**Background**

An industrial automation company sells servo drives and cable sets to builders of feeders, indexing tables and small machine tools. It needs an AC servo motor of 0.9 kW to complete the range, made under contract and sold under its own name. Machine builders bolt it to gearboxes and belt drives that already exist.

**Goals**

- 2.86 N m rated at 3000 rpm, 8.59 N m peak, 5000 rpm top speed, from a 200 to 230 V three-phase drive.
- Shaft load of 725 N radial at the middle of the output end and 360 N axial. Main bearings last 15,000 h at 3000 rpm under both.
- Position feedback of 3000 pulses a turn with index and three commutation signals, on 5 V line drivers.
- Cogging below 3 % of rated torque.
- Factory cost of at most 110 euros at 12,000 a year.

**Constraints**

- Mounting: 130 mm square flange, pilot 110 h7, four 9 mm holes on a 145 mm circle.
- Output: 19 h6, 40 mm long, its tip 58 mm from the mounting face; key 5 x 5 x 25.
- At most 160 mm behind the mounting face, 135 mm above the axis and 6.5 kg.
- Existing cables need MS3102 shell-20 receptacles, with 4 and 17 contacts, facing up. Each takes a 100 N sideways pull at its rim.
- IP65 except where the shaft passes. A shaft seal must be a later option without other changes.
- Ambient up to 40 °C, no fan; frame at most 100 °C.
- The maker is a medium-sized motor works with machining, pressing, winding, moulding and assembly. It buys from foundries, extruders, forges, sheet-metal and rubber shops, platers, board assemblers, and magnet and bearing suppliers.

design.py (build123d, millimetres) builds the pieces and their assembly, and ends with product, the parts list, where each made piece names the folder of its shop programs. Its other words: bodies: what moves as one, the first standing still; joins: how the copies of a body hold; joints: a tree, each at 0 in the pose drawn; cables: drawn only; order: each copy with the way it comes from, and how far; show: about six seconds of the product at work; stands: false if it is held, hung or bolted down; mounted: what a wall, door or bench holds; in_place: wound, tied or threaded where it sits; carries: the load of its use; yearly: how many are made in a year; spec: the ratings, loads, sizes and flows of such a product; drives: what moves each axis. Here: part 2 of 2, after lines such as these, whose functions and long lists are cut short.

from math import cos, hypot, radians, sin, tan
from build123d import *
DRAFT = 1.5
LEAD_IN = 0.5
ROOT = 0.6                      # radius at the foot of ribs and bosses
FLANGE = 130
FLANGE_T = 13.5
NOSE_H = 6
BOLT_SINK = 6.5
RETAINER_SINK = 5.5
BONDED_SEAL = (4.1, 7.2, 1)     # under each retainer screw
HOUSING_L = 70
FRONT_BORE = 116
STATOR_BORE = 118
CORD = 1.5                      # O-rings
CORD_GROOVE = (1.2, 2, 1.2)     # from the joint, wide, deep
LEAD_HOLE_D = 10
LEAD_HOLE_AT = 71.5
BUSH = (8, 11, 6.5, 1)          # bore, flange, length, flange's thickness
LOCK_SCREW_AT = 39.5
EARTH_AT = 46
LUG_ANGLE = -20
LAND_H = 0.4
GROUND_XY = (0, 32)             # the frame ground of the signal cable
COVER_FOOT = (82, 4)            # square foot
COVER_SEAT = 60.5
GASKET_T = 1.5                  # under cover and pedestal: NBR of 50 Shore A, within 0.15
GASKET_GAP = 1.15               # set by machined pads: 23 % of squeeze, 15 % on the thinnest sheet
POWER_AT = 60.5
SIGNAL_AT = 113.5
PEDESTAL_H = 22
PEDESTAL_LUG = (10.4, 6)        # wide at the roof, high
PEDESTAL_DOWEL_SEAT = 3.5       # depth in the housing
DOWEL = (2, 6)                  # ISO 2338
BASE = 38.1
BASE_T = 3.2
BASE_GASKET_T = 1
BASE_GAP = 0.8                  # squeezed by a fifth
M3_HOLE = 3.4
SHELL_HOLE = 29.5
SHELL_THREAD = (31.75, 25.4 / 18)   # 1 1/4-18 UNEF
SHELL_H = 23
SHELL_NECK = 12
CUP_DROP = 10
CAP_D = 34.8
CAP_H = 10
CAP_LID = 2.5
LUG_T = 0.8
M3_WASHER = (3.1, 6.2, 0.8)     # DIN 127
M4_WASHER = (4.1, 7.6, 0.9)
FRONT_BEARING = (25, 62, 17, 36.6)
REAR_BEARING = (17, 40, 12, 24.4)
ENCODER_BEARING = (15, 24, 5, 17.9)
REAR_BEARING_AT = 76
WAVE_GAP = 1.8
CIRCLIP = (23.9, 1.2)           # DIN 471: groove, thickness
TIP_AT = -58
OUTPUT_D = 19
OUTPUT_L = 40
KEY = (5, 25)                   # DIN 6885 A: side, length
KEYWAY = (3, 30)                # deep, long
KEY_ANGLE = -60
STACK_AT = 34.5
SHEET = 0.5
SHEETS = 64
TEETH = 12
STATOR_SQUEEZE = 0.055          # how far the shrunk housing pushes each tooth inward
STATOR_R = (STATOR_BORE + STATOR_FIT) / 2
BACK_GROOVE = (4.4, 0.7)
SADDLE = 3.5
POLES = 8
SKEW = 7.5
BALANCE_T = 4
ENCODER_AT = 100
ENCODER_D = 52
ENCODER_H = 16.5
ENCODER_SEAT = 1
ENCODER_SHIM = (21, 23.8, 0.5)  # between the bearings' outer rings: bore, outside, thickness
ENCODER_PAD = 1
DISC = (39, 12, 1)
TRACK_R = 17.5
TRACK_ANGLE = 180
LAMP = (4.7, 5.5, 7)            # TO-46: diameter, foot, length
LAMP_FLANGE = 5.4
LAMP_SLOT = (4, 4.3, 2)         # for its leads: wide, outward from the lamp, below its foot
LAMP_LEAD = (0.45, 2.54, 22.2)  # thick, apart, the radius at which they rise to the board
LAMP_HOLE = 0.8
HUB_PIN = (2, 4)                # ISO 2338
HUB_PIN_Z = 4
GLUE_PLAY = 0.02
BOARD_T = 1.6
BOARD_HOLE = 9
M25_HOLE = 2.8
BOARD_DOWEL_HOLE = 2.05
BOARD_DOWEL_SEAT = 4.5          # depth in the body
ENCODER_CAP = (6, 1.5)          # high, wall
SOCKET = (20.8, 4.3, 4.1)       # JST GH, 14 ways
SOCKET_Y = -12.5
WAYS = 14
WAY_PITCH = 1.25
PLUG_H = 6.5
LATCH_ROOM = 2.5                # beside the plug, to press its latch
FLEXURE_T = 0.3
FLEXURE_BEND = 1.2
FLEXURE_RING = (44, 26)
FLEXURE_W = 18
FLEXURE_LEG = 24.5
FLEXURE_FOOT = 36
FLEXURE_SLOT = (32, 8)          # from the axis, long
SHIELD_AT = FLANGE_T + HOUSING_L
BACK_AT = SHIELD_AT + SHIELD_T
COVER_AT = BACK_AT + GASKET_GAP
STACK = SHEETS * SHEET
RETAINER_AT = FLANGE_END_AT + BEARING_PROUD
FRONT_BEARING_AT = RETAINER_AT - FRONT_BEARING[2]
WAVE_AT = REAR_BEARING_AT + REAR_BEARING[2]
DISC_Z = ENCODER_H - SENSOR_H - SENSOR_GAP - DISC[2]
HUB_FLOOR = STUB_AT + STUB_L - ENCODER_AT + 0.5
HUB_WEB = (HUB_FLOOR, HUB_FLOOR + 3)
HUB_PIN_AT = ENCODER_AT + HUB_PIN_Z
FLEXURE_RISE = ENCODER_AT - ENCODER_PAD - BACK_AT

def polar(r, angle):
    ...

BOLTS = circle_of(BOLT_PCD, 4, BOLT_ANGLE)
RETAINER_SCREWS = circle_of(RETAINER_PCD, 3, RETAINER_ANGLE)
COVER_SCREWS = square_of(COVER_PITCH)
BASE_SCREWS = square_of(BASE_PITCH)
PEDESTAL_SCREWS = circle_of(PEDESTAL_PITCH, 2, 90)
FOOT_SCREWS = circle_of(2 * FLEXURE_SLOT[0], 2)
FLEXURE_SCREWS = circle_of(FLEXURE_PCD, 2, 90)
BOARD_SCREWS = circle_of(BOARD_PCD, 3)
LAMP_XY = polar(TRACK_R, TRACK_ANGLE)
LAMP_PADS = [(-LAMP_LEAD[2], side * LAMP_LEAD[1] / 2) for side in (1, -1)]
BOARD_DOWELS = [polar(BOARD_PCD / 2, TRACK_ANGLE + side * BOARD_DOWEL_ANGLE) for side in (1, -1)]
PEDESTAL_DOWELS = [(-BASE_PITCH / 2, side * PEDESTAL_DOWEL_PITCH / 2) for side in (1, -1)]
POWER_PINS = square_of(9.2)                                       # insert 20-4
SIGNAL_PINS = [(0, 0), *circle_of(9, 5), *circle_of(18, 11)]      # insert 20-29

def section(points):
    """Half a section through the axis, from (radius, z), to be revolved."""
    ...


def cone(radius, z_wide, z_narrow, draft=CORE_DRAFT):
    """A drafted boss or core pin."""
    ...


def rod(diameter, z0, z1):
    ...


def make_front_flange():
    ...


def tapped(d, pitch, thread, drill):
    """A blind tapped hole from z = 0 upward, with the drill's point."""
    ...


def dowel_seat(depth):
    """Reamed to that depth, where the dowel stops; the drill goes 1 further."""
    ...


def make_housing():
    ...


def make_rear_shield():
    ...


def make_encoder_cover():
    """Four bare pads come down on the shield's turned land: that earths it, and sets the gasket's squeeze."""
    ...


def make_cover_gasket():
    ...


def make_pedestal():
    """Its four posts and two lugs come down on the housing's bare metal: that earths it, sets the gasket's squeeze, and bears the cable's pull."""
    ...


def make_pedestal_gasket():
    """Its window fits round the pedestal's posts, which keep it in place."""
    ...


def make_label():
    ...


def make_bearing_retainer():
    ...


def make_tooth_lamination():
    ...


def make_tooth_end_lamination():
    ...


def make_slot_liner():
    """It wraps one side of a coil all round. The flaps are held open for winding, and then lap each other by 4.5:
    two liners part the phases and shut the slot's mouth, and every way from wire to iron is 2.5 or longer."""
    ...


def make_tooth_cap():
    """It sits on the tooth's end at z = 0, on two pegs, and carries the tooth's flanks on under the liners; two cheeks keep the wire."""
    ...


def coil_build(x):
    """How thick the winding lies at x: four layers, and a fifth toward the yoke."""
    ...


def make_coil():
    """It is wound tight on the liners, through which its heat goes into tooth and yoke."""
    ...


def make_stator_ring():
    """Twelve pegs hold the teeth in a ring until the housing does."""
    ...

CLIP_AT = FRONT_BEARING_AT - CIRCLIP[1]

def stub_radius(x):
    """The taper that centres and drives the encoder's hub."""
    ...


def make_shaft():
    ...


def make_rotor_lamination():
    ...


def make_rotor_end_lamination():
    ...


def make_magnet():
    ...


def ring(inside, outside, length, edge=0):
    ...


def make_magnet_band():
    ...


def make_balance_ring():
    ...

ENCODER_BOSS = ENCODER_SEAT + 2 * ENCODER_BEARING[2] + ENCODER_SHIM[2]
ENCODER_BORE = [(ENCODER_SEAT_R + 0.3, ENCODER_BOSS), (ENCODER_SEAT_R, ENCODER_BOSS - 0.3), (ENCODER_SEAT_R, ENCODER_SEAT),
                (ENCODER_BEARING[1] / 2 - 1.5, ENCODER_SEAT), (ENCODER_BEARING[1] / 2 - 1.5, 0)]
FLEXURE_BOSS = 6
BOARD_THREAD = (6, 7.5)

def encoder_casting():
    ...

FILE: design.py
def make_encoder_body():
    r = ENCODER_D / 2
    with BuildPart() as part:
        add(encoder_casting())
        revolve(section([*ENCODER_BORE, (ENCODER_BORE[-1][0], -2), (r + 1, -2), (r + 1, ENCODER_H), (18, ENCODER_H), (18, ENCODER_BOSS)]), Axis.Z, mode=Mode.INTERSECT)
        with Locations(*[Pos(x, y, ENCODER_H) * Rot(180, 0, 0) for x, y in BOARD_SCREWS]):
            add(tapped(2.5, 0.45, *BOARD_THREAD), mode=Mode.SUBTRACT)
        with Locations(*[Pos(x, y, ENCODER_H) * Rot(180, 0, 0) for x, y in BOARD_DOWELS]):
            add(dowel_seat(BOARD_DOWEL_SEAT), mode=Mode.SUBTRACT)
        with Locations(*FLEXURE_SCREWS):
            add(rod(3, -ENCODER_PAD, FLEXURE_BOSS), mode=Mode.SUBTRACT)
        with Locations(LAMP_XY):
            add(rod(LAMP_FLANGE + 0.1, LAMP[1], ENCODER_H), mode=Mode.SUBTRACT)
        with BuildSketch(Plane.XY.offset(LAMP[1] - LAMP_SLOT[2])):
            with Locations(polar(TRACK_R + LAMP_SLOT[1] / 2, TRACK_ANGLE)):
                SlotCenterToCenter(LAMP_SLOT[1], LAMP_SLOT[0])
        extrude(amount=ENCODER_H, mode=Mode.SUBTRACT)
    return part.part


HUB_FRONT = 0.5
HUB_END = DISC_Z + 1.5
HUB_D = 24
HUB_SINK = 7.5
HUB_R = (ENCODER_BEARING[0] - GLUE_PLAY) / 2
HUB_OUTSIDE = [(HUB_R - 0.3, HUB_FRONT), (HUB_R, HUB_FRONT + LEAD_IN), (HUB_R, ENCODER_BOSS), (8.5, ENCODER_BOSS),
               (8.5, ENCODER_BOSS + 1), (HUB_D / 2, ENCODER_BOSS + 1), (HUB_D / 2, DISC_Z)]
HUB_SPIGOT = [(DISC[1] / 2 - 0.35, HUB_END), (DISC[1] / 2 - 0.05, HUB_END - 0.3), (DISC[1] / 2 - 0.05, DISC_Z)]
HUB_BORE = [(stub_radius(ENCODER_AT + HUB_FRONT) + LEAD_IN, HUB_FRONT), *[(stub_radius(ENCODER_AT + z), z) for z in (HUB_FRONT + LEAD_IN, HUB_FLOOR)]]
HUB_JACK = 5
HUB_PIN_R = HUB_R - 0.1 - HUB_PIN[1]        # its inner end; the outer one lies under the front bearing


def make_encoder_hub():
    """The M4 screw draws it onto the shaft's taper, and an M5 screw in its web lifts it off. A pin along +x clocks it.
    The disc has 0.1 of play on the spigot: with the hub running in its bearings it is centred by its track to 0.005,
    turned until its index leads the pin by the angle from phase U's first tooth to the sensor, and bonded."""
    with BuildPart() as part:
        revolve(section([*HUB_OUTSIDE, *HUB_SPIGOT[::-1], (HUB_SINK / 2, HUB_END), (HUB_SINK / 2, HUB_WEB[1]), (HUB_JACK / 2, HUB_WEB[1]), (HUB_JACK / 2, HUB_FLOOR), *HUB_BORE[::-1]]), Axis.Z)
        with Locations(Pos(0, 0, HUB_PIN_Z) * Rot(0, 90, 0)):
            add(rod(HUB_PIN[0], 0, HUB_R), mode=Mode.SUBTRACT)
    return part.part


def make_encoder_board():
    """Two dowels put its sensor over the disc's tracks."""
    with BuildPart() as part:
        with BuildSketch():
            Circle(ENCODER_D / 2)
            Circle(BOARD_HOLE / 2, mode=Mode.SUBTRACT)
            for places, d in ((BOARD_SCREWS, M25_HOLE), (BOARD_DOWELS, BOARD_DOWEL_HOLE), (LAMP_PADS, LAMP_HOLE)):
                with Locations(*places):
                    Circle(d / 2, mode=Mode.SUBTRACT)
        extrude(amount=BOARD_T)
    return part.part


def encoder_cap_hollow():
    high, wall = ENCODER_CAP
    with BuildPart() as part:
        add(cone(ENCODER_D / 2 - wall, 0, high - wall, DRAFT))
        with Locations(*BOARD_SCREWS):
            add(cone(2.8, high, 0, 1), mode=Mode.SUBTRACT)
        fillet(part.edges().filter_by(GeomType.BSPLINE), 0.7)
        fillet(part.edges().group_by(Axis.Z)[-1], ROOT)
    return part.part


def make_encoder_cap():
    high, wall = ENCODER_CAP
    with BuildPart() as part:
        add(cone(ENCODER_D / 2, 0, high, 1))
        fillet(part.edges().group_by(Axis.Z)[-1], 0.5)
        add(encoder_cap_hollow(), mode=Mode.SUBTRACT)
        with BuildSketch():
            Circle(BOARD_HOLE / 2)
            with Locations((0, SOCKET_Y + LATCH_ROOM / 2)):
                RectangleRounded(SOCKET[0] + 1.5, SOCKET[1] + 1.7 + LATCH_ROOM, 1)
            with Locations(*BOARD_SCREWS):
                Circle(M25_HOLE / 2)
        extrude(amount=high, mode=Mode.SUBTRACT)
    return part.part


def make_flexure():
    """Stiff about the axis, soft along it. Its feet stand on z = 0, and their slots trim the phase by 4.5 degrees each way."""
    t, r, top = FLEXURE_T, FLEXURE_BEND, FLEXURE_RISE
    with BuildPart() as part:
        half = [(FLEXURE_FOOT, 0), (FLEXURE_FOOT, t), (FLEXURE_LEG + t, t, r), (FLEXURE_LEG + t, top, r + t)]
        under = [(FLEXURE_LEG, top - t, r), (FLEXURE_LEG, 0, r + t)]
        mirrored = lambda points: [(-p[0], *p[1:]) for p in points[::-1]]
        extrude(section([*half, *mirrored(half), *mirrored(under), *under]), FLEXURE_RING[0], both=True)
        with BuildSketch():
            RectangleRounded(2 * FLEXURE_FOOT, FLEXURE_W, 2)
            Circle(FLEXURE_RING[0] / 2)
            Circle(FLEXURE_RING[1] / 2, mode=Mode.SUBTRACT)
            with Locations(*FLEXURE_SCREWS):
                Circle(M3_HOLE / 2, mode=Mode.SUBTRACT)
            with Locations(*FOOT_SCREWS):
                SlotOverall(FLEXURE_SLOT[1], M3_HOLE, rotation=90, mode=Mode.SUBTRACT)
        extrude(amount=top, mode=Mode.INTERSECT)
    return part.part


# ================================================================ bought parts

def cap_screw(d, length):
    """ISO 4762."""
    head, key = {3: (5.5, 2.5), 4: (7, 3), 6: (10, 5)}[d]
    tip = min(0.12 * d, 0.6)
    with BuildPart() as part:
        revolve(section([(0, -length), (d / 2 - tip, -length), (d / 2, tip - length), (d / 2, 0), (head / 2, 0), (head / 2, 0.9 * d), (0.45 * head, d), (0, d)]), Axis.Z)
        with BuildSketch(Plane.XY.offset(d)):
            RegularPolygon(key / 2, 6, major_radius=False)
        extrude(amount=-0.55 * d, mode=Mode.SUBTRACT)
    return part.part


def pan_screw(d, length):
    """ISO 7045."""
    head, high = {2.5: (5, 2.1), 3: (5.6, 2.4), 4: (8, 3.1)}[d]
    tip = 0.12 * d
    with BuildPart() as part:
        revolve(section([(0, -length), (d / 2 - tip, -length), (d / 2, tip - length), (d / 2, 0), (head / 2, 0), (head / 2, high, 0.55 * high), (0, high)]), Axis.Z)
        with BuildSketch(Plane.XY.offset(high)):
            Rectangle(0.55 * head, 0.12 * head)
            Rectangle(0.12 * head, 0.55 * head)
        extrude(amount=-0.55 * high, mode=Mode.SUBTRACT)
    return part.part


def dowel(d, length):
    """ISO 2338."""
    with BuildPart() as part:
        add(rod(d, 0, length))
        chamfer(part.edges().filter_by(GeomType.CIRCLE), 0.1 * d)
    return part.part


def make_lock_screw():
    """ISO 4026 M4 x 6."""
    with BuildPart() as part:
        revolve(section([(0, -6), (1.55, -6), (2, -5.5), (2, 0), (0, 0)]), Axis.Z)
        with BuildSketch():
            RegularPolygon(1, 6, major_radius=False)
        extrude(amount=-2.3, mode=Mode.SUBTRACT)
    return part.part


def raceway(bearing, play):
    """Where the rings meet: the balls, drawn with the outer ring, run in a groove of the inner one."""
    r, width = bearing[3] / 2 + play, bearing[2]
    return [(r, 0), (r, 0.35 * width), (r - 0.05 * width - 0.3, 0.4 * width), (r - 0.05 * width - 0.3, 0.6 * width), (r, 0.65 * width), (r, width)]


def inner_ring(bearing):
    with BuildPart() as part:
        revolve(section([*raceway(bearing, 0), (bearing[0] / 2, bearing[2]), (bearing[0] / 2, 0)]), Axis.Z)
    return part.part


def outer_ring(bearing):
    r, width = bearing[1] / 2, bearing[2]
    with BuildPart() as part:
        revolve(section([*raceway(bearing, 0.05), (r - 0.3, width), (r, width - 0.3), (r, 0.3), (r - 0.3, 0)]), Axis.Z)
    return part.part


def o_ring(bore):
    with BuildPart() as part:
        Torus((bore - CORD) / 2, CORD / 2)
    return part.part


def make_wave_washer():
    """It presses the rear bearing forward."""
    # Free it is 3.3 high, 1.5 more than its gap; it is drawn 0.2 higher than the gap
    thick, outside, inside = 0.5, REAR_BEARING[1] - 1, REAR_BEARING[1] - 8
    wave, swing = (outside + inside) / 4, (WAVE_GAP + 0.2 - thick) / 2
    crest = [(k * wave / 8, (WAVE_GAP - thick) / 2 + swing * cos(radians(45 * k))) for k in range(-10, 11)]
    with BuildPart() as part:
        with BuildSketch(Plane.XZ):
            with BuildLine():
                lower = Spline(*crest)
                upper = Spline(*[(x, z + thick) for x, z in crest])
                Line(lower @ 0, upper @ 0)
                Line(lower @ 1, upper @ 1)
            make_face()
        extrude(amount=outside, both=True)
        add(Pos(0, 0, -1) * ring(inside, outside, WAVE_GAP + 2), mode=Mode.INTERSECT)
    return part.part


def make_circlip():
    groove, thick = CIRCLIP
    with BuildPart() as part:
        with BuildSketch():
            with Locations((0, 0.7)):
                Circle(groove / 2 + 2.3)
            with Locations((-2.8, -groove / 2 - 1.8), (2.8, -groove / 2 - 1.8)):
                Circle(2.2)
                Circle(1, mode=Mode.SUBTRACT)
            Circle(groove / 2, mode=Mode.SUBTRACT)
            Rectangle(2, groove, align=(Align.CENTER, Align.MAX), mode=Mode.SUBTRACT)
        extrude(amount=thick)
    return part.part


def make_key():
    with BuildPart() as part:
        with BuildSketch(Plane.YZ):
            SlotOverall(KEY[1], KEY[0], rotation=90)
        extrude(amount=KEY[0])
    return part.part


def base_outline(hole):
    with BuildSketch() as sketch:
        RectangleRounded(BASE, BASE, 3.5)
        Circle(hole / 2, mode=Mode.SUBTRACT)
        with Locations(*BASE_SCREWS):
            Circle(1.6, mode=Mode.SUBTRACT)
    return sketch.sketch


def make_receptacle_gasket():
    with BuildPart() as part:
        extrude(base_outline(SHELL_HOLE), BASE_GASKET_T)
    return part.part


def make_receptacle_shell():
    r = SHELL_THREAD[0] / 2
    with BuildPart() as part:
        extrude(base_outline(25), BASE_T)
        revolve(section([(12.5, -6), (14.2, -6), (14.2, 0), (16.5, 0), (16.5, BASE_T), (14.3, BASE_T, 1.8), (14.3, SHELL_NECK), (r, SHELL_NECK + 1.5), (r, SHELL_H - 0.8), (r - 0.8, SHELL_H), (13, SHELL_H), (12.5, SHELL_H - LEAD_IN)]), Axis.Z)
        with Locations((-12.2, 0, SHELL_H - 8)):        # the key that clocks the plug
            Box(2, 2.4, 14)
    return part.part


def receptacle_insert(pins, d):
    with BuildPart() as part:
        add(rod(25, -6, 7))
        with Locations(*pins):
            add(rod(d, -6, 7), mode=Mode.SUBTRACT)
    return part.part


def contact(d):
    """A pin with its solder cup."""
    cup = d / 2 + 0.4
    with BuildPart() as part:
        revolve(section([(0, 3 - CUP_DROP), (cup - 0.3, 3 - CUP_DROP), (cup - 0.3, -CUP_DROP), (cup, -CUP_DROP), (cup, -6), (d / 2, -6), (d / 2, 19, 0.4 * d), (0, 19)]), Axis.Z)
    return part.part


def make_receptacle_cap():
    """Its lid rests on the shell's rim at z = 0."""
    r, skirt = SHELL_THREAD[0] / 2, CAP_LID - CAP_H
    with BuildPart() as part:
        revolve(section([(0, 0), (r, 0), (r, skirt), (CAP_D / 2 - LEAD_IN, skirt), (CAP_D / 2, skirt + LEAD_IN), (CAP_D / 2, CAP_LID - 1), (CAP_D / 2 - 1, CAP_LID), (0, CAP_LID)]), Axis.Z)
        with BuildSketch(Plane.XY.offset(skirt)):       # straight knurl
            with PolarLocations(CAP_D / 2, 48):
                Rectangle(0.6, 0.6, rotation=45)
        extrude(amount=CAP_H, mode=Mode.SUBTRACT)
    return part.part


def make_cap_clasp():
    """The rivet on the cap, with the clasp for a keeper chain."""
    with BuildPart() as part:
        revolve(section([(0, 0), (4, 0), (4, 0.8), (2, 0.8), (2, 1.8), (3, 1.8), (3, 4, 1.6), (0, 4)]), Axis.Z)
        extrude(section([(3, 0), (6, 0), (8, 0.6), (8, 1.4), (5.7, 0.8), (3, 0.8)]), 1.6, both=True)
        with Locations(Pos(6, 0, 2.6) * Rot(0, 86, 0)):
            add(ring(2.2, 3.8, 6.5, 0.5))
    return part.part


def make_earth_lug():
    with BuildPart() as part:
        with BuildSketch():
            Circle(4)
            with Locations((5.5, 0)):
                Rectangle(5, 3.4)
            Circle(2.15, mode=Mode.SUBTRACT)
        extrude(amount=LUG_T)
        with Locations(Pos(5.5, 0, 1.8) * Rot(0, 90, 0)):
            add(ring(2, 3.4, 4.5))
    return part.part


def make_lead_bush():
    bore, flange, length, thick = BUSH
    r = LEAD_HOLE_D / 2 - 0.05
    with BuildPart() as part:
        revolve(section([(bore / 2, -length, 0.4), (r, -length, 0.4), (r, 0), (flange / 2, 0), (flange / 2, thick), (bore / 2, thick, 0.8)]), Axis.Z)
    return part.part


def make_encoder_lamp():
    """Its stiff leads are bent in a jig: outward under its foot, where they are sleeved and glued into the slot, and up through the board."""
    (d, foot, length), (wire, pitch, rise) = LAMP, LAMP_LEAD
    reach, top = TRACK_R - rise, ENCODER_H + BOARD_T + 0.8 - foot
    with BuildPart() as part:
        revolve(section([(0, 0), (LAMP_FLANGE / 2, 0), (LAMP_FLANGE / 2, 0.4), (d / 2, 0.4), (d / 2, length - 1.5), (1.8, length - 1.5), (1.8, length, 1.4), (0, length)]), Axis.Z)
        for y in (pitch / 2, -pitch / 2):
            with BuildLine() as lead:
                FilletPolyline((0, y, 0), (0, y, -1.2), (reach, y, -1.2), (reach, y, top), radius=0.6)
            with BuildSketch():
                with Locations((0, y)):
                    Circle(wire / 2)
            sweep(path=lead.line)
    return part.part


def make_encoder_socket():
    length, width, high = SOCKET
    with BuildPart() as part:
        Box(length, width, high, align=(Align.CENTER, Align.CENTER, Align.MIN))
        with Locations((0, 0, 1)):
            Box(length - 2, width - 1.2, high, align=(Align.CENTER, Align.CENTER, Align.MIN), mode=Mode.SUBTRACT)
            with Locations((6, width / 2)):             # keyway
                Box(1.2, 2, high, align=(Align.CENTER, Align.CENTER, Align.MIN), mode=Mode.SUBTRACT)
    return part.part


def make_encoder_plug():
    length, width, _ = SOCKET
    with BuildPart() as part:
        Box(length - 2, width - 1.2, PLUG_H, align=(Align.CENTER, Align.CENTER, Align.MIN))
        chamfer(part.edges().group_by(Axis.Z)[0], 0.3)
        with Locations((6, width / 2 - 0.6, 1)):        # key
            Box(1, 1, PLUG_H - 1, align=(Align.CENTER, Align.CENTER, Align.MIN))
    return part.part


# ================================================================ assembly

AXIS_Z = FLANGE / 2
MOTOR = Pos(0, 0, AXIS_Z) * Plane.YZ.location
TURNED = Rot(180, 0, 0)
PEDESTAL_Z = FLANGE + GASKET_GAP
BASES = [Pos(POWER_AT, 0, PEDESTAL_Z + PEDESTAL_H + BASE_GAP), Pos(SIGNAL_AT, 0, AXIS_Z + COVER_SEAT + BASE_GAP)]
GASKET_BITE = (GASKET_T - GASKET_GAP) / 2
BOARD_AT = ENCODER_AT + ENCODER_H
CAP_AT = BOARD_AT + BOARD_T
TOOTH_ANGLES = [90 + 360 * k / TEETH for k in range(TEETH)]
CORD_MIDDLE = CORD_GROOVE[0] + CORD_GROOVE[1] / 2


def at(x, xy=(0, 0), angle=0):
    """A place on the motor's axis, or beside it."""
    return MOTOR * Pos(*xy, x) * Rot(0, 0, angle)


def on_tooth(x, angle):
    """A place in a tooth, as the shrunk housing holds it."""
    return at(x, angle=angle) * Pos(-STATOR_SQUEEZE, 0)


if __name__ == "__main__":
    tooth, liner, tooth_cap, coil, stator_ring = make_tooth_lamination(), make_slot_liner(), make_tooth_cap(), make_coil(), make_stator_ring()
    sheet, magnet, balance_ring = make_rotor_lamination(), make_magnet(), make_balance_ring()
    end_tooth, end_sheet = make_tooth_end_lamination(), make_rotor_end_lamination()
    earth_lug, earth_screw, short_dowel = make_earth_lug(), pan_screw(4, 6), dowel(*DOWEL)
    shell, shell_gasket, cap, clasp = make_receptacle_shell(), make_receptacle_gasket(), make_receptacle_cap(), make_cap_clasp()
    power_pin, signal_pin, washer = contact(2.4), contact(1.6), ring(*M3_WASHER)
    lock_washer, bonded_seal = ring(*M4_WASHER), ring(*BONDED_SEAL)
    bolt, lug_m4, cover_m4, short_m3 = cap_screw(6, 20), cap_screw(4, 14), cap_screw(4, 10), pan_screw(3, 10)
    long_m4, short_m4, pan_m3, pan_m25 = cap_screw(4, 25), cap_screw(4, 12), pan_screw(3, 6), pan_screw(2.5, 12)
    small_inner, small_outer = inner_ring(ENCODER_BEARING), outer_ring(ENCODER_BEARING)
    middle, rows = STACK_AT + STACK / 2, ((STACK_AT, SKEW / 2), (STACK_AT + STACK / 2, -SKEW / 2))
    small_bearings = [at(ENCODER_AT + ENCODER_SEAT + k * (ENCODER_BEARING[2] + ENCODER_SHIM[2])) for k in range(2)]
    core_ends = [at(STACK_AT, angle=KEY_ANGLE), at(STACK_AT + STACK, angle=KEY_ANGLE) * TURNED]
    earth, ground = Pos(EARTH_AT, 0, FLANGE) * Rot(0, 0, LUG_ANGLE), at(BACK_AT, GROUND_XY)
    lugs, on_lug = [Pos(POWER_AT + x, y, PEDESTAL_Z + PEDESTAL_LUG[1]) for x, y in PEDESTAL_SCREWS], Pos(0, 0, LUG_T)
    assembly = Compound(children=[
        at(0) * make_front_flange(),  # Front flange-1
        at(FLANGE_T) * make_housing(),  # Housing-1
        at(SHIELD_AT) * make_rear_shield(),  # Rear shield-1
        at(FLANGE_T + CORD_MIDDLE) * o_ring(FRONT_BORE),  # Front O-ring-1
        at(SHIELD_AT - CORD_MIDDLE) * o_ring(STATOR_BORE),  # Rear O-ring-1
        *[at(BOLT_SINK, xy) * TURNED * bolt for xy in BOLTS],  # Body bolt
        *[at(BACK_AT - LAND_H, xy) * bolt for xy in BOLTS],  # Body bolt
        Pos(FLANGE_T + HOUSING_L / 2, -FLANGE / 2, AXIS_Z) * Rot(90, 0, 0) * make_label(),  # Label-1
        at(FRONT_BEARING_AT) * outer_ring(FRONT_BEARING),  # Front bearing outer ring-1
        at(FRONT_BEARING_AT) * inner_ring(FRONT_BEARING),  # Front bearing inner ring-1
        at(RETAINER_AT) * make_bearing_retainer(),  # Bearing retainer-1
        *[at(RETAINER_SINK - NOSE_H, xy) * TURNED * bonded_seal for xy in RETAINER_SCREWS],  # Bonded seal
        *[at(RETAINER_SINK - NOSE_H - BONDED_SEAL[2], xy) * TURNED * long_m4 for xy in RETAINER_SCREWS],  # Retainer screw
        at(REAR_BEARING_AT) * outer_ring(REAR_BEARING),  # Rear bearing outer ring-1
        at(REAR_BEARING_AT) * inner_ring(REAR_BEARING),  # Rear bearing inner ring-1
        at(WAVE_AT) * make_wave_washer(),  # Wave washer-1
        *[on_tooth(STACK_AT, a) * end_tooth for a in TOOTH_ANGLES],  # Stator end lamination
        *[on_tooth(STACK_AT + k * SHEET, a) * tooth for a in TOOTH_ANGLES for k in range(1, SHEETS)],  # Stator lamination
        *[on_tooth(middle, a) * side * liner for a in TOOTH_ANGLES for side in (Pos(), TURNED)],  # Slot liner
        *[on_tooth(middle, a) * end * Pos(0, 0, STACK / 2) * tooth_cap for a in TOOTH_ANGLES for end in (TURNED, Pos())],  # Tooth cap
        *[on_tooth(middle, a) * coil for a in TOOTH_ANGLES],  # Stator coil
        *[at(middle) * end * Pos(0, 0, STACK / 2) * stator_ring for end in (TURNED, Pos())],  # Stator ring
        Pos(LOCK_SCREW_AT, 0, AXIS_Z + STATOR_R - STATOR_SQUEEZE - BACK_GROOVE[1] + 6) * make_lock_screw(),  # Stator lock screw-1
        at(0, angle=KEY_ANGLE) * make_shaft(),  # Shaft-1
        at(TIP_AT + KEYWAY[1] - KEY[1] / 2, angle=KEY_ANGLE) * Pos(OUTPUT_D / 2 - KEYWAY[0], 0) * make_key(),  # Key-1
        at(CLIP_AT, angle=KEY_ANGLE) * make_circlip(),  # Circlip-1
        at(STACK_AT, angle=KEY_ANGLE) * TURNED * balance_ring,  # Balance ring-1
        at(STACK_AT + STACK, angle=KEY_ANGLE) * TURNED * Pos(0, 0, -BALANCE_T) * balance_ring,  # Balance ring-2
        *[end * end_sheet for end in core_ends],  # Rotor end lamination
        *[end * Pos(0, 0, k * SHEET) * sheet for end in core_ends for k in range(1, SHEETS // 2)],  # Rotor lamination
        *[at(x, angle=KEY_ANGLE + skew + 360 * k / POLES) * magnet for x, skew in rows for k in range(POLES)],  # Rotor magnet
        at(STACK_AT) * make_magnet_band(),  # Magnet band-1
        Pos(POWER_AT, 0, FLANGE - GASKET_BITE) * make_pedestal_gasket(),  # Pedestal gasket-1
        Pos(POWER_AT, 0, PEDESTAL_Z) * make_pedestal(),  # Pedestal-1
        Pos(LEAD_HOLE_AT, 0, FLANGE) * make_lead_bush(),  # Lead bush-1
        *[Pos(POWER_AT + x, y, FLANGE - PEDESTAL_DOWEL_SEAT) * short_dowel for x, y in PEDESTAL_DOWELS],  # Dowel
        *[place * earth_lug for place in (earth, ground)],  # Earth lug
        *[place * lock_washer for place in (earth * on_lug, *lugs, ground * on_lug)],  # Lock washer
        *[place * on_lug * Pos(0, 0, M4_WASHER[2]) * earth_screw for place in (earth, ground)],  # Earth screw
        *[lug * Pos(0, 0, M4_WASHER[2]) * lug_m4 for lug in lugs],  # Pedestal screw
        *[base * Pos(0, 0, -(BASE_GASKET_T + BASE_GAP) / 2) * shell_gasket for base in BASES],  # Receptacle gasket
        BASES[0] * shell,  # Power receptacle-1
        BASES[0] * receptacle_insert(POWER_PINS, 2.4),  # Power insert-1
        *[BASES[0] * Pos(*xy) * power_pin for xy in POWER_PINS],  # Power contact
        BASES[1] * shell,  # Signal receptacle-1
        BASES[1] * receptacle_insert(SIGNAL_PINS, 1.6),  # Signal insert-1
        *[BASES[1] * Pos(*xy) * signal_pin for xy in SIGNAL_PINS],  # Signal contact
        *[base * Pos(*xy, BASE_T) * washer for base in BASES for xy in BASE_SCREWS],  # Spring washer
        *[base * Pos(*xy, BASE_T + M3_WASHER[2]) * short_m3 for base in BASES for xy in BASE_SCREWS],  # Receptacle screw
        *[base * Pos(0, 0, SHELL_H) * cap for base in BASES],  # Receptacle cap
        *[base * Pos(0, 0, SHELL_H + CAP_LID) * clasp for base in BASES],  # Cap clasp
        at(ENCODER_AT) * make_encoder_body(),  # Encoder body-1
        *[place * small_outer for place in small_bearings],  # Encoder bearing outer ring
        *[place * small_inner for place in small_bearings],  # Encoder bearing inner ring
        small_bearings[0] * Pos(0, 0, ENCODER_BEARING[2]) * ring(*ENCODER_SHIM),  # Encoder shim-1
        at(ENCODER_AT, angle=KEY_ANGLE) * make_encoder_hub(),  # Encoder hub-1
        at(HUB_PIN_AT, angle=KEY_ANGLE) * Pos(HUB_PIN_R, 0) * Rot(0, 90, 0) * dowel(*HUB_PIN),  # Hub pin-1
        *[at(BOARD_AT - BOARD_DOWEL_SEAT, xy) * short_dowel for xy in BOARD_DOWELS],  # Dowel
        at(ENCODER_AT + DISC_Z) * ring(DISC[1], DISC[0], DISC[2]),  # Encoder disc-1
        at(ENCODER_AT + LAMP[1], LAMP_XY) * make_encoder_lamp(),  # Encoder lamp-1
        at(BOARD_AT) * make_encoder_board(),  # Encoder board-1
        at(CAP_AT, (0, SOCKET_Y)) * make_encoder_socket(),  # Encoder socket-1
        at(CAP_AT + 1, (0, SOCKET_Y)) * make_encoder_plug(),  # Encoder plug-1
        at(CAP_AT) * make_encoder_cap(),  # Encoder cap-1
        *[at(CAP_AT + ENCODER_CAP[0], xy) * pan_m25 for xy in BOARD_SCREWS],  # Board screw
        at(BACK_AT) * make_flexure(),  # Encoder flexure-1
        *[at(BACK_AT + FLEXURE_RISE - FLEXURE_T, xy) * TURNED * pan_m3 for xy in FLEXURE_SCREWS],  # Flexure screw
        *[at(BACK_AT + FLEXURE_T, xy) * pan_m3 for xy in FOOT_SCREWS],  # Flexure screw
        at(ENCODER_AT + HUB_WEB[1]) * short_m4,  # Hub screw-1
        at(BACK_AT - GASKET_BITE) * make_cover_gasket(),  # Cover gasket-1
        at(COVER_AT) * make_encoder_cover(),  # Encoder cover-1
        *[at(COVER_AT + COVER_FOOT[1], xy) * cover_m4 for xy in COVER_SCREWS],  # Cover screw
    ])


# ================================================================ wiring

def way(x, xy, heading):
    """A cable's point beside the axis; heading is (across, up, along the axis)."""
    return ["frame", [x, xy[0], AXIS_Z + xy[1]], [heading[2], heading[0], heading[1]]]


def round_way(x, r, angle, along=0, around=0, outward=0):
    c, s = polar(1, angle)
    return way(x, polar(r, angle), (outward * c - around * s, outward * s + around * c, along))


def coil_end(r):
    """Where the rear face of a coil lies, at that radius."""
    return STACK_AT + STACK + SADDLE + coil_build(r)


LINK_AT = STACK_AT + STACK + 13
# Insert 20-4, seen on its pins: A, B, C and D follow each other clockwise from the shell's key.
POWER_CONTACTS = dict(zip("BADC", POWER_PINS))
PHASES = "WUV"                                      # from the outside in, each keeps to a circle of its own
PHASE_R = (48, 45.2, 42.4)
PHASE_START = (150, 180, 210)                       # its first tooth
PHASE_CONTACT = {"U": "A", "V": "B", "W": "C"}
PHASE_COLOUR = {"U": "red plastic", "V": "white plastic", "W": "black plastic"}
IN_BUSH = [(-2, 0), (2, -0.5), (0.5, 2)]            # where the three leads pass through it: along, across
UNDER_BUSH = [(72.5, 56, 94), (75, 56, 93), (81, 52, 89)]    # and over the caps' cheeks: along, radius, angle
COIL_START, COIL_FINISH = -2.5, 2.5                 # degrees from the tooth's middle; all coils are wound the same way


def link(r, a0, a1, r1=None):
    """The sleeved wire from a coil's end at angle a0 to another's at a1."""
    first, last, r1 = a0 + 9, a1 - 9, r1 or r
    steps = max(round((last - first) / 22), 1)
    run = [round_way(LINK_AT, r + (r1 - r) * k / steps, first + (last - first) * k / steps, around=1) for k in range(steps + 1)]
    return {"d": 1.6, "finish": "#e0c060 plastic", "through": [round_way(coil_end(r), r, a0, along=1), *run, round_way(coil_end(r1), r1, a1, along=-1)]}


def power_lead(k):
    """From a solder cup through the pedestal and the housing, round behind the coils to the start of its phase."""
    (px, py), (hx, hy) = POWER_CONTACTS[PHASE_CONTACT[PHASES[k]]], IN_BUSH[k]
    cup = BASES[0].position.Z - CUP_DROP - AXIS_Z
    x, r, end = LINK_AT + 0.4 + 2 * k, PHASE_R[k], PHASE_START[k]
    run = [round_way(x, 52 + (r - 52) * n / max(k, 1), 118 + 18 * n, around=1, outward=-0.3 * (n < k)) for n in range(k + 1)]
    over = round_way(*UNDER_BUSH[k], along=1, around=0.7, outward=-0.4)
    drop = [round_way(x, r, end - 22, around=1)] if k else []
    return {"d": 1.9, "finish": PHASE_COLOUR[PHASES[k]],
            "through": [way(POWER_AT + px, (py, cup), (0, -1, 0)), way(LEAD_HOLE_AT + hx, (hy, FLANGE / 2 - 2.5), (0, -1, 0)), over, *run, *drop,
                        round_way(coil_end(r), r, end + COIL_START, along=-1)]}


SIGNAL_CUP = COVER_SEAT + BASE_GAP - CUP_DROP
SIGNAL_CUPS = sorted(SIGNAL_PINS, key=lambda p: p[1])
GROUND_LOOP = (33, 5)                               # the ground wire's hairpin: from the axis, radius of its bend
GROUND_LOOP_ANGLES = (50, 24, 15)                   # where its legs begin and end, and its tip


def signal_wire(k):
    """From the plug in a hairpin, and up the cover's back to a solder cup; the hairpin lets the cover be lifted clear of the plug."""
    px, py = SIGNAL_CUPS[k + 1]
    across, plug, bend, low = (k - (WAYS - 1) / 2) * WAY_PITCH, CAP_AT + 1 + PLUG_H, 3.8, -28
    colour = ("red", "black", "green", "blue", "yellow", "white", "orange", "grey")[k % 8]
    return {"d": 1, "finish": colour + " plastic",
            "through": [way(plug, (across, SOCKET_Y), (0, 0, 1)), way(plug + bend, (across, SOCKET_Y - bend), (0, -1, 0)), way(plug + bend, (across, low), (0, -1, 0)),
                        way(plug + 2 * bend, (across, low - bend), (0, 0, 1)), way(plug + 3 * bend, (across, low), (0, 1, 0)), way(plug + 3 * bend, (across, 20), (0, 1, 0)),
                        way(SIGNAL_AT + px, (py, SIGNAL_CUP), (0, 1, 0))]}


def ground_wire():
    """From the lug on the rear shield, in a hairpin beside the encoder, to the contact of the cable's shield.
    The hairpin lets the receptacle be lifted for soldering, and the cover be drawn clear of the encoder."""
    (x, y), (px, py) = GROUND_XY, SIGNAL_CUPS[-1]
    (r, bend), (begin, end, tip) = GROUND_LOOP, GROUND_LOOP_ANGLES
    cup = SIGNAL_AT + px
    return {"d": 1.4, "finish": "green plastic",
            "through": [way(BACK_AT + 1.8, (x + 10, y), (1, 0, 0)), round_way(BACK_AT + bend, r, begin, along=0.4, around=-1),
                        round_way(cup - 2 * bend, r, end, around=-1), round_way(cup - bend, r, tip, along=1), round_way(cup, r, end, around=1),
                        round_way(cup, r, begin, around=1), way(cup, (py, SIGNAL_CUP - bend), (0, 1, 0)), way(cup, (py, SIGNAL_CUP), (0, 1, 0))]}


LUG_END = polar(10, LUG_ANGLE)
EARTH_WIRE = {"d": 1.9, "finish": "green plastic",
              "through": [way(EARTH_AT + LUG_END[0], (LUG_END[1], FLANGE / 2 + 1.8), (LUG_END[1], 0, LUG_END[0])),
                          way(POWER_AT + POWER_CONTACTS["D"][0], (POWER_CONTACTS["D"][1], BASES[0].position.Z - CUP_DROP - AXIS_Z), (0, 1, 0))]}


# ================================================================ product

def copies(name, count, first=1):
    return [f"{name}-{k}" for k in range(first, first + count)]


def put(names, come_from, travel):
    return {"put": [names] if isinstance(names, str) else names, "from": come_from, "travel": travel}


FRONT, REAR, ABOVE = [-1, 0, 0], [1, 0, 0], [0, 0, 1]


def stacks(piece, count, sheets):
    """Each begins with its end lamination."""
    return [[f"{piece} end lamination-{k + 1}", *copies(f"{piece} lamination", sheets - 1, k * (sheets - 1) + 1)] for k in range(count)]

def stacked(stack, come_from):
    """These steps are strokes of the die, which gives the stack out counted and locked."""
    return [put(name, come_from, 2) for name in stack]


STACKS = stacks("Stator", TEETH, SHEETS)
CORE_STACKS = stacks("Rotor", 2, SHEETS // 2)
CORE = CORE_STACKS[0] + CORE_STACKS[1]
MAGNETS = copies("Rotor magnet", 2 * POLES)


def outward(angle):
    return [0, *polar(1, angle)]


def tooth_steps(k):
    angle = TOOTH_ANGLES[k]
    return [{"group": f"tooth {k + 1}", "steps": [
        *stacked(STACKS[k], REAR),
        put(f"Tooth cap-{2 * k + 1}", FRONT, 10), put(f"Tooth cap-{2 * k + 2}", REAR, 10),
        put(f"Slot liner-{2 * k + 1}", outward(angle + 90), 15), put(f"Slot liner-{2 * k + 2}", outward(angle - 90), 15),
        {"put": [f"Stator coil-{k + 1}"], "in_place": "wound"}]},
        put(f"@tooth {k + 1}", REAR, 55)]


def tooth_joins(k):
    """The sheets hold by their interlocks, and the varnish dip bonds liners, caps, coil and pegs."""
    stack = STACKS[k]
    return [*[[a, b, "press"] for a, b in zip(stack, stack[1:])],
            [f"Slot liner-{2 * k + 1}", stack[SHEETS // 2], "glue"], [f"Slot liner-{2 * k + 2}", stack[SHEETS // 2], "glue"],
            [f"Tooth cap-{2 * k + 1}", stack[0], "glue"], [f"Tooth cap-{2 * k + 2}", stack[-1], "glue"],
            [f"Stator coil-{k + 1}", f"Tooth cap-{2 * k + 1}", "glue"], [f"Stator coil-{k + 1}", f"Tooth cap-{2 * k + 2}", "glue"],
            ["Stator ring-1", stack[0], "glue"], ["Stator ring-2", stack[-1], "glue"],
            # The housing is shrunk onto the closed ring at 180 C, over retaining compound, and its grip carries the torque.
            *[[name, "Housing-1", "glue"] for name in (stack[0], stack[SHEETS // 2], stack[-3])]]


def made(folder, material, finish, **more):
    return {"folder": folder, "material": material, "finish": finish, **more}


def bought(name, finish, material, **more):
    return {"bought": name, "finish": finish, "material": material, **more}


def shell_thread(male, z0, z1):
    return [{"male": male, "d": SHELL_THREAD[0], "pitch": SHELL_THREAD[1], "from": [0, 0, z0], "to": [0, 0, z1]}]


BLACK, OLIVE, BLACK_STEEL = "#35363b paint", "#6f7555 paint", "blackened steel"
POWER_PLUG = "MS3102R20-4P sealed box receptacle, 4 contacts 23 A 500 V"
SIGNAL_PLUG = "MS3102R20-29P sealed box receptacle, 17 contacts 13 A"
DUST_CAP = "MS25043-20 protective cap"
BOARD_PLUG = "JST GH connector, 14 ways, 1 A: socket BM14B-GHS-TBT and plug GHR-14V-S"
BIG_BEARING = "sealed deep-groove ball bearing 6305-2RS, 25 x 62 x 17"
SMALL_BEARING = "shielded deep-groove ball bearing 6802-ZZ, 15 x 24 x 5"

product = {
    "name": "AC servo motor, 130 flange, 0.9 kW",
    "yearly": 12000,
    "pieces": {
        "Front flange": made("front_flange", "aluminium A380", "aluminium"),    # its rim is painted black
        "Housing": made("housing", "aluminium 6063-T6", BLACK),
        "Rear shield": made("rear_shield", "aluminium A380", BLACK),
        "Encoder cover": made("encoder_cover", "aluminium A380", BLACK),
        "Pedestal": made("pedestal", "aluminium A380", BLACK),
        "Cover gasket": made("cover_gasket", "rubber NBR", "black rubber"),
        "Pedestal gasket": made("pedestal_gasket", "rubber NBR", "black rubber"),
        "Label": made("label", "PET", "white plastic"),
        "Bearing retainer": made("bearing_retainer", "steel DC01", "zinc steel"),
        "Stator lamination": made("stator_lamination", "electrical steel M400-50A", "steel"),
        "Stator end lamination": made("stator_end_lamination", "electrical steel M400-50A", "steel"),
        "Slot liner": made("slot_liner", "PET", "#efe6c8 plastic"),
        "Tooth cap": made("tooth_cap", "PBT-GF30 V0", "#e3d9b8 plastic"),
        "Stator ring": made("stator_ring", "PBT-GF30 V0", "#e3d9b8 plastic"),
        "Shaft": made("shaft", "steel C45", "steel"),
        "Rotor lamination": made("rotor_lamination", "electrical steel M400-50A", "steel"),
        "Rotor end lamination": made("rotor_end_lamination", "electrical steel M400-50A", "steel"),
        "Balance ring": made("balance_ring", "brass C260", "brass"),
        "Encoder body": made("encoder_body", "aluminium A380", "aluminium"),
        "Encoder hub": made("encoder_hub", "brass C360", "brass"),
        "Encoder board": made("encoder_board", "FR4", "green plastic"),
        "Encoder cap": made("encoder_cap", "PBT-GF30 V0", "black plastic"),
        "Encoder flexure": made("encoder_flexure", "stainless spring steel 301", "stainless steel"),
        "Stator coil": bought("enamelled copper winding wire 1.0, class F, 42 turns", "copper", "copper", grams=33),
        "Rotor magnet": bought("NdFeB N42SH arc magnet 23 x 16 x 5", "nickel", "NdFeB", grams=11),
        "Magnet band": bought("glass fibre banding tape with epoxy resin", "#d8d2a0 plastic", "glass fibre", grams=4),
        # All bearings are greased for life. The main ones are sealed; the encoder's have shields that don't rub.
        "Front bearing outer ring": bought(BIG_BEARING, "steel", "bearing steel 100Cr6", grams=170),
        "Front bearing inner ring": bought(BIG_BEARING, "steel", "bearing steel 100Cr6", grams=60),
        "Rear bearing outer ring": {"bought": "BEARING 6203"},
        "Rear bearing inner ring": {"bought": "BEARING 6203"},
        "Encoder bearing outer ring": bought(SMALL_BEARING, "steel", "bearing steel 100Cr6", grams=5),
        "Encoder bearing inner ring": bought(SMALL_BEARING, "steel", "bearing steel 100Cr6", grams=2.4),
        "Encoder shim": bought("shim ring 21 x 23.8 x 0.5, for the outer ring of a bearing of 24", "steel", "steel"),
        "Wave washer": bought("wave spring washer 39 x 32 x 0.5 for a bearing of 40, 3.3 high, 100 N at 1.8", BLACK_STEEL, "spring steel", flexible=True),
        "Circlip": bought("DIN 471 circlip 25 x 1.2", BLACK_STEEL, "spring steel", flexible=True),
        "Key": bought("DIN 6885 A parallel key 5 x 5 x 25", "steel", "steel C45"),
        "Front O-ring": {"bought": "ORING 113x1.5", "material": "rubber NBR"},
        "Rear O-ring": {"bought": "ORING 115x1.5", "material": "rubber NBR"},
        # Screws without a spring washer go in with medium thread locker. Those of the receptacles take 0.4 N m, which squeezes their gaskets by a fifth.
        # The hub's screw takes 1 N m and no more: the taper swells the hub under the encoder's bearings.
        "Body bolt": {"bought": "ISO4762 M6x20", "finish": BLACK_STEEL},
        "Retainer screw": {"bought": "ISO4762 M4x25", "finish": BLACK_STEEL},
        "Cover screw": {"bought": "ISO4762 M4x10", "finish": BLACK_STEEL},
        "Hub screw": {"bought": "ISO4762 M4x12", "finish": BLACK_STEEL},
        "Pedestal screw": {"bought": "ISO4762 M4x14", "finish": BLACK_STEEL},
        "Receptacle screw": {"bought": "ISO7045 M3x10", "finish": BLACK_STEEL},
        "Stator lock screw": {"bought": "ISO4026 M4x6"},
        "Earth screw": {"bought": "ISO7045 M4x6"},
        "Flexure screw": {"bought": "ISO7045 M3x6"},
        "Board screw": {"bought": "ISO7045 M2.5x12"},
        "Dowel": {"bought": "ISO2338 2x6"},
        "Hub pin": {"bought": "ISO2338 2x4"},
        "Spring washer": bought("DIN 127 spring washer M3", BLACK_STEEL, "spring steel"),
        "Lock washer": bought("DIN 127 spring washer M4", "zinc steel", "spring steel"),
        "Bonded seal": bought("bonded seal washer 4.1 x 7.2 x 1, NBR lip on steel", "zinc steel", "steel"),
        "Lead bush": bought("nylon flanged bush 8 x 10 x 6.5", "white plastic", "PA6"),
        "Earth lug": bought("crimp ring terminal M4, 1.5 mm2", "tin", "copper"),
        "Receptacle gasket": bought("flange gasket for MS3102 shell 20, 1 thick", "black rubber", "rubber NBR"),
        "Power receptacle": bought(POWER_PLUG, OLIVE, "aluminium", grams=25, threads=shell_thread(True, SHELL_NECK + 1.5, SHELL_H)),
        "Power insert": bought(POWER_PLUG, "black rubber", "neoprene", grams=9),
        "Power contact": bought(POWER_PLUG, "silver", "brass", grams=1),
        "Signal receptacle": bought(SIGNAL_PLUG, OLIVE, "aluminium", grams=25, threads=shell_thread(True, SHELL_NECK + 1.5, SHELL_H)),
        "Signal insert": bought(SIGNAL_PLUG, "black rubber", "neoprene", grams=9),
        "Signal contact": bought(SIGNAL_PLUG, "silver", "brass", grams=0.5),
        "Receptacle cap": bought(DUST_CAP, OLIVE, "aluminium", grams=10, threads=shell_thread(False, CAP_LID - CAP_H, 0)),
        "Cap clasp": bought(DUST_CAP, "nickel", "steel", grams=1),
        "Encoder disc": bought("glass code disc 39 x 12 x 1, 3000 lines, index and 8-pole commutation tracks", "clear", "glass", grams=2.7),
        "Encoder lamp": bought("blue encoder LED 460 nm 20 mA with collimating lens, TO-46, isolated case, to 125 C", "nickel", "steel", grams=0.4),
        "Encoder socket": bought(BOARD_PLUG, "#efe6c8 plastic", "PA6", grams=0.5),
        "Encoder plug": bought(BOARD_PLUG, "white plastic", "PA6", grams=0.5),
    },
    "bodies": {
        "frame": [],
        "rotor": ["Shaft-1", "Key-1", "Circlip-1", *copies("Balance ring", 2), *CORE, *MAGNETS, "Magnet band-1", "Front bearing inner ring-1",
                  "Rear bearing inner ring-1", *copies("Encoder bearing inner ring", 2), "Encoder hub-1", "Hub pin-1", "Encoder disc-1", "Hub screw-1"],
    },
    "joins": [
        *[join for k in range(TEETH) for join in tooth_joins(k)],
        *[[a, b, "press"] for stack in CORE_STACKS for a, b in zip(stack, stack[1:])],
        *[[name, "Shaft-1", "press"] for name in CORE],
        *[[name, "Shaft-1", "press"] for name in (*copies("Balance ring", 2), "Front bearing inner ring-1", "Rear bearing inner ring-1", "Key-1")],
        *[[name, CORE[SHEETS // 4 + k // POLES * SHEETS // 2], "glue"] for k, name in enumerate(MAGNETS)],
        *[["Magnet band-1", name, "glue"] for name in MAGNETS],
        *[[name, "Encoder body-1", "glue"] for name in (*copies("Encoder bearing outer ring", 2), "Encoder lamp-1")],
        *[[name, "Encoder hub-1", "glue"] for name in (*copies("Encoder bearing inner ring", 2), "Encoder disc-1")],
        ["Hub pin-1", "Encoder hub-1", "press"],
        *[[name, "Housing-1", "press"] for name in copies("Dowel", 2)],
        *[[name, "Encoder body-1", "press"] for name in copies("Dowel", 2, 3)],
        *[[name, "Encoder board-1", "solder"] for name in ("Encoder socket-1", "Encoder lamp-1")],
        ["Lead bush-1", "Housing-1", "glue"],
        ["Label-1", "Housing-1", "glue"],
    ],
    "joints": [{"name": "shaft", "type": "hinge", "on": "frame", "moves": "rotor", "at": [0, 0, AXIS_Z], "axis": [1, 0, 0]}],
    # 168 turns a phase in 0.85 T give 0.59 N m an ampere: 4.9 A for rated torque, 15 A for the peak. 3000 rpm rated; 5000 at most, at 179 V.
    "drives": [{"joint": "shaft", "by": ["Stator coil-1", "Rotor magnet-1"], "rated": 2.86, "peak": 8.59, "speed": 30000, "brake": False}],
    # The drive stands in its own cabinet and holds the overload and stop circuits.
    # 200 to 230 V three-phase from the drive, 5 A rated, 15 A peak: power contacts A, B, C -> three leads of 1.5 mm2 -> phases U, V, W,
    #   each four coils in series -> star. Earth: contact D -> lug -> bare metal of the housing -> bare spigots of the shields, bare pads of pedestal and cover
    #   -> screws and shells of both receptacles.
    #   Links and leads are laced to the coils and varnished, and the solder cups are sleeved.
    #   In the pedestal each lead has 40 of slack, to lift the receptacle by, which isn't drawn
    # 5 V, 0.2 A from the drive: two signal contacts -> plug -> encoder board -> sensor, line drivers and, by its own two leads, the lamp.
    # A, B, Z, U, V, W as six pairs: encoder board -> plug -> twelve signal contacts.
    # The cable's shield: one signal contact -> lug -> bare metal of the rear shield. It doesn't touch 0 V.
    "cables": [
        *[power_lead(k) for k in range(3)],
        EARTH_WIRE,
        *[link(r, a + 90 * k + COIL_FINISH, a + 90 * (k + 1) + COIL_START) for r, a in zip(PHASE_R, PHASE_START) for k in range(3)],
        *[link(PHASE_R[k], PHASE_START[k] + 270 + COIL_FINISH, PHASE_START[k + 1] + 270 + COIL_FINISH, PHASE_R[k] - 0.6) for k in range(2)],    # the star
        *[signal_wire(k) for k in range(WAYS)],
        ground_wire(),
    ],
    "order": [
        {"group": "stator", "steps": [*[step for k in range(TEETH) for step in tooth_steps(k)], put("Stator ring-1", FRONT, 15), put("Stator ring-2", REAR, 15)]},
        {"put": ["Housing-1"]},
        put("@stator", REAR, 65),
        put("Stator lock screw-1", ABOVE, 10),
        put("Lead bush-1", ABOVE, 10),
        put(copies("Dowel", 2), ABOVE, 10),
        {"group": "rotor", "steps": [
            {"put": ["Shaft-1"]},
            put("Balance ring-1", REAR, 90),
            {"group": "core 1", "steps": stacked(CORE_STACKS[0], REAR)},
            put("@core 1", REAR, 85),
            {"group": "core 2", "steps": stacked(CORE_STACKS[1], FRONT)},
            put("@core 2", REAR, 85),
            *[put(name, outward(KEY_ANGLE + 360 * k / POLES), 10) for k, name in enumerate(MAGNETS)],
            put("Balance ring-2", REAR, 55),
            {"put": ["Magnet band-1"], "in_place": "wound"},
            put(["Rear bearing inner ring-1", "Rear bearing outer ring-1"], REAR, 40)]},
        {"group": "drive end", "steps": [
            {"put": ["Front flange-1"]},
            put(["Front bearing inner ring-1", "Front bearing outer ring-1"], REAR, 20),
            put("Bearing retainer-1", REAR, 10),
            put(copies("Bonded seal", 3), FRONT, 12),
            put(copies("Retainer screw", 3), FRONT, 35),
            put("Front O-ring-1", REAR, 15),
            put("@rotor", REAR, 85),
            put("Circlip-1", FRONT, 65)]},
        put("@drive end", FRONT, 105),
        put(copies("Body bolt", 4), FRONT, 30),
        {"group": "rear end", "steps": [{"put": ["Rear shield-1"]}, put("Wave washer-1", FRONT, 20), put("Rear O-ring-1", FRONT, 10)]},
        put("@rear end", REAR, 40),
        put(copies("Body bolt", 4, 5), REAR, 25),
        put("Earth lug-1", ABOVE, 10),
        put("Lock washer-1", ABOVE, 10),
        put("Earth screw-1", ABOVE, 10),
        put("Pedestal gasket-1", ABOVE, 10),
        put("Pedestal-1", ABOVE, 10),
        put(copies("Lock washer", 2, 2), ABOVE, 25),
        put(copies("Pedestal screw", 2), ABOVE, 35),
        put("Receptacle gasket-1", ABOVE, 10),
        put(["Power receptacle-1", "Power insert-1", *copies("Power contact", len(POWER_PINS))], ABOVE, 15),
        put(copies("Spring washer", 4), ABOVE, 25),
        put(copies("Receptacle screw", 4), ABOVE, 35),
        {"group": "encoder", "steps": [
            {"put": ["Encoder body-1"]},
            put(copies("Dowel", 2, 3), REAR, 10),
            put(["Encoder bearing inner ring-1", "Encoder bearing outer ring-1"], REAR, 20),
            put("Encoder shim-1", REAR, 20),
            put(["Encoder bearing inner ring-2", "Encoder bearing outer ring-2"], REAR, 20),
            put("Encoder lamp-1", REAR, 15),
            {"group": "hub", "steps": [{"put": ["Encoder hub-1"]}, put("Hub pin-1", outward(KEY_ANGLE), 8)]},
            # The bearings are preloaded back to back: while the hub's bond cures, a weight of 15 N presses the front inner ring toward the hub's shoulder.
            put("@hub", REAR, 20),
            put("Encoder disc-1", REAR, 10),
            {"group": "board", "steps": [{"put": ["Encoder board-1"]}, put("Encoder socket-1", REAR, 10)]},
            put("@board", REAR, 10),
            put("Encoder cap-1", REAR, 15),
            put(copies("Board screw", 3), REAR, 15),
            put("Encoder flexure-1", FRONT, 10),
            put(copies("Flexure screw", 2), FRONT, 15)]},
        # The hub's pin finds the shaft's way, which brings U, V and W within 3 degrees of the magnets.
        # The shaft is then driven, the body is turned until U matches the winding's voltage, and the flexure's feet are locked.
        put("@encoder", REAR, 25),
        put("Hub screw-1", REAR, 30),
        put(copies("Flexure screw", 2, 3), REAR, 40),
        put("Earth lug-2", REAR, 35),
        put("Lock washer-4", REAR, 35),
        put("Earth screw-2", REAR, 40),
        put("Encoder plug-1", REAR, 10),
        put("Cover gasket-1", REAR, 40),
        put("Encoder cover-1", REAR, 40),
        put(copies("Cover screw", 4), REAR, 60),
        put("Receptacle gasket-2", ABOVE, 10),
        put(["Signal receptacle-1", "Signal insert-1", *copies("Signal contact", len(SIGNAL_PINS))], ABOVE, 15),
        put(copies("Spring washer", 4, 5), ABOVE, 25),
        put(copies("Receptacle screw", 4, 5), ABOVE, 35),
        put(["Receptacle cap-1", "Cap clasp-1"], ABOVE, 15),
        put(["Receptacle cap-2", "Cap clasp-2"], ABOVE, 15),
        put("Key-1", outward(KEY_ANGLE), 8),
        put("Label-1", [0, -1, 0], 10),
    ],
    "show": [{"move": {"shaft": 90}, "seconds": 0.7}, {"move": {"shaft": 180}, "seconds": 0.7},
             {"move": {"shaft": 1080}, "seconds": 2.4, "steady": True}, {"move": {"shaft": 0}, "seconds": 2.2}],
    "carries": [{"on": ["Shaft-1"], "newtons": 725}],
    "stands": False,
    "mounted": ["Front flange-1"],
    "spec": {
        "size": [201, 130, 184.5], "grams": 5500, "volts": 220, "watts": 900,
        "ip": 65,    # except where the shaft passes through: there is only the bearing's own seal
        "mates": [["Front flange-1", "PCD 145"]],
        "loads": [{"on": "Shaft-1", "newtons": 725, "way": [0, 0, -1], "at": [TIP_AT + OUTPUT_L / 2, 0, AXIS_Z]},
                  {"on": "Shaft-1", "newtons": 360, "way": [1, 0, 0], "at": [TIP_AT, 0, AXIS_Z]},
                  {"joint": "shaft", "newton_metres": 8.59}],
    },
}
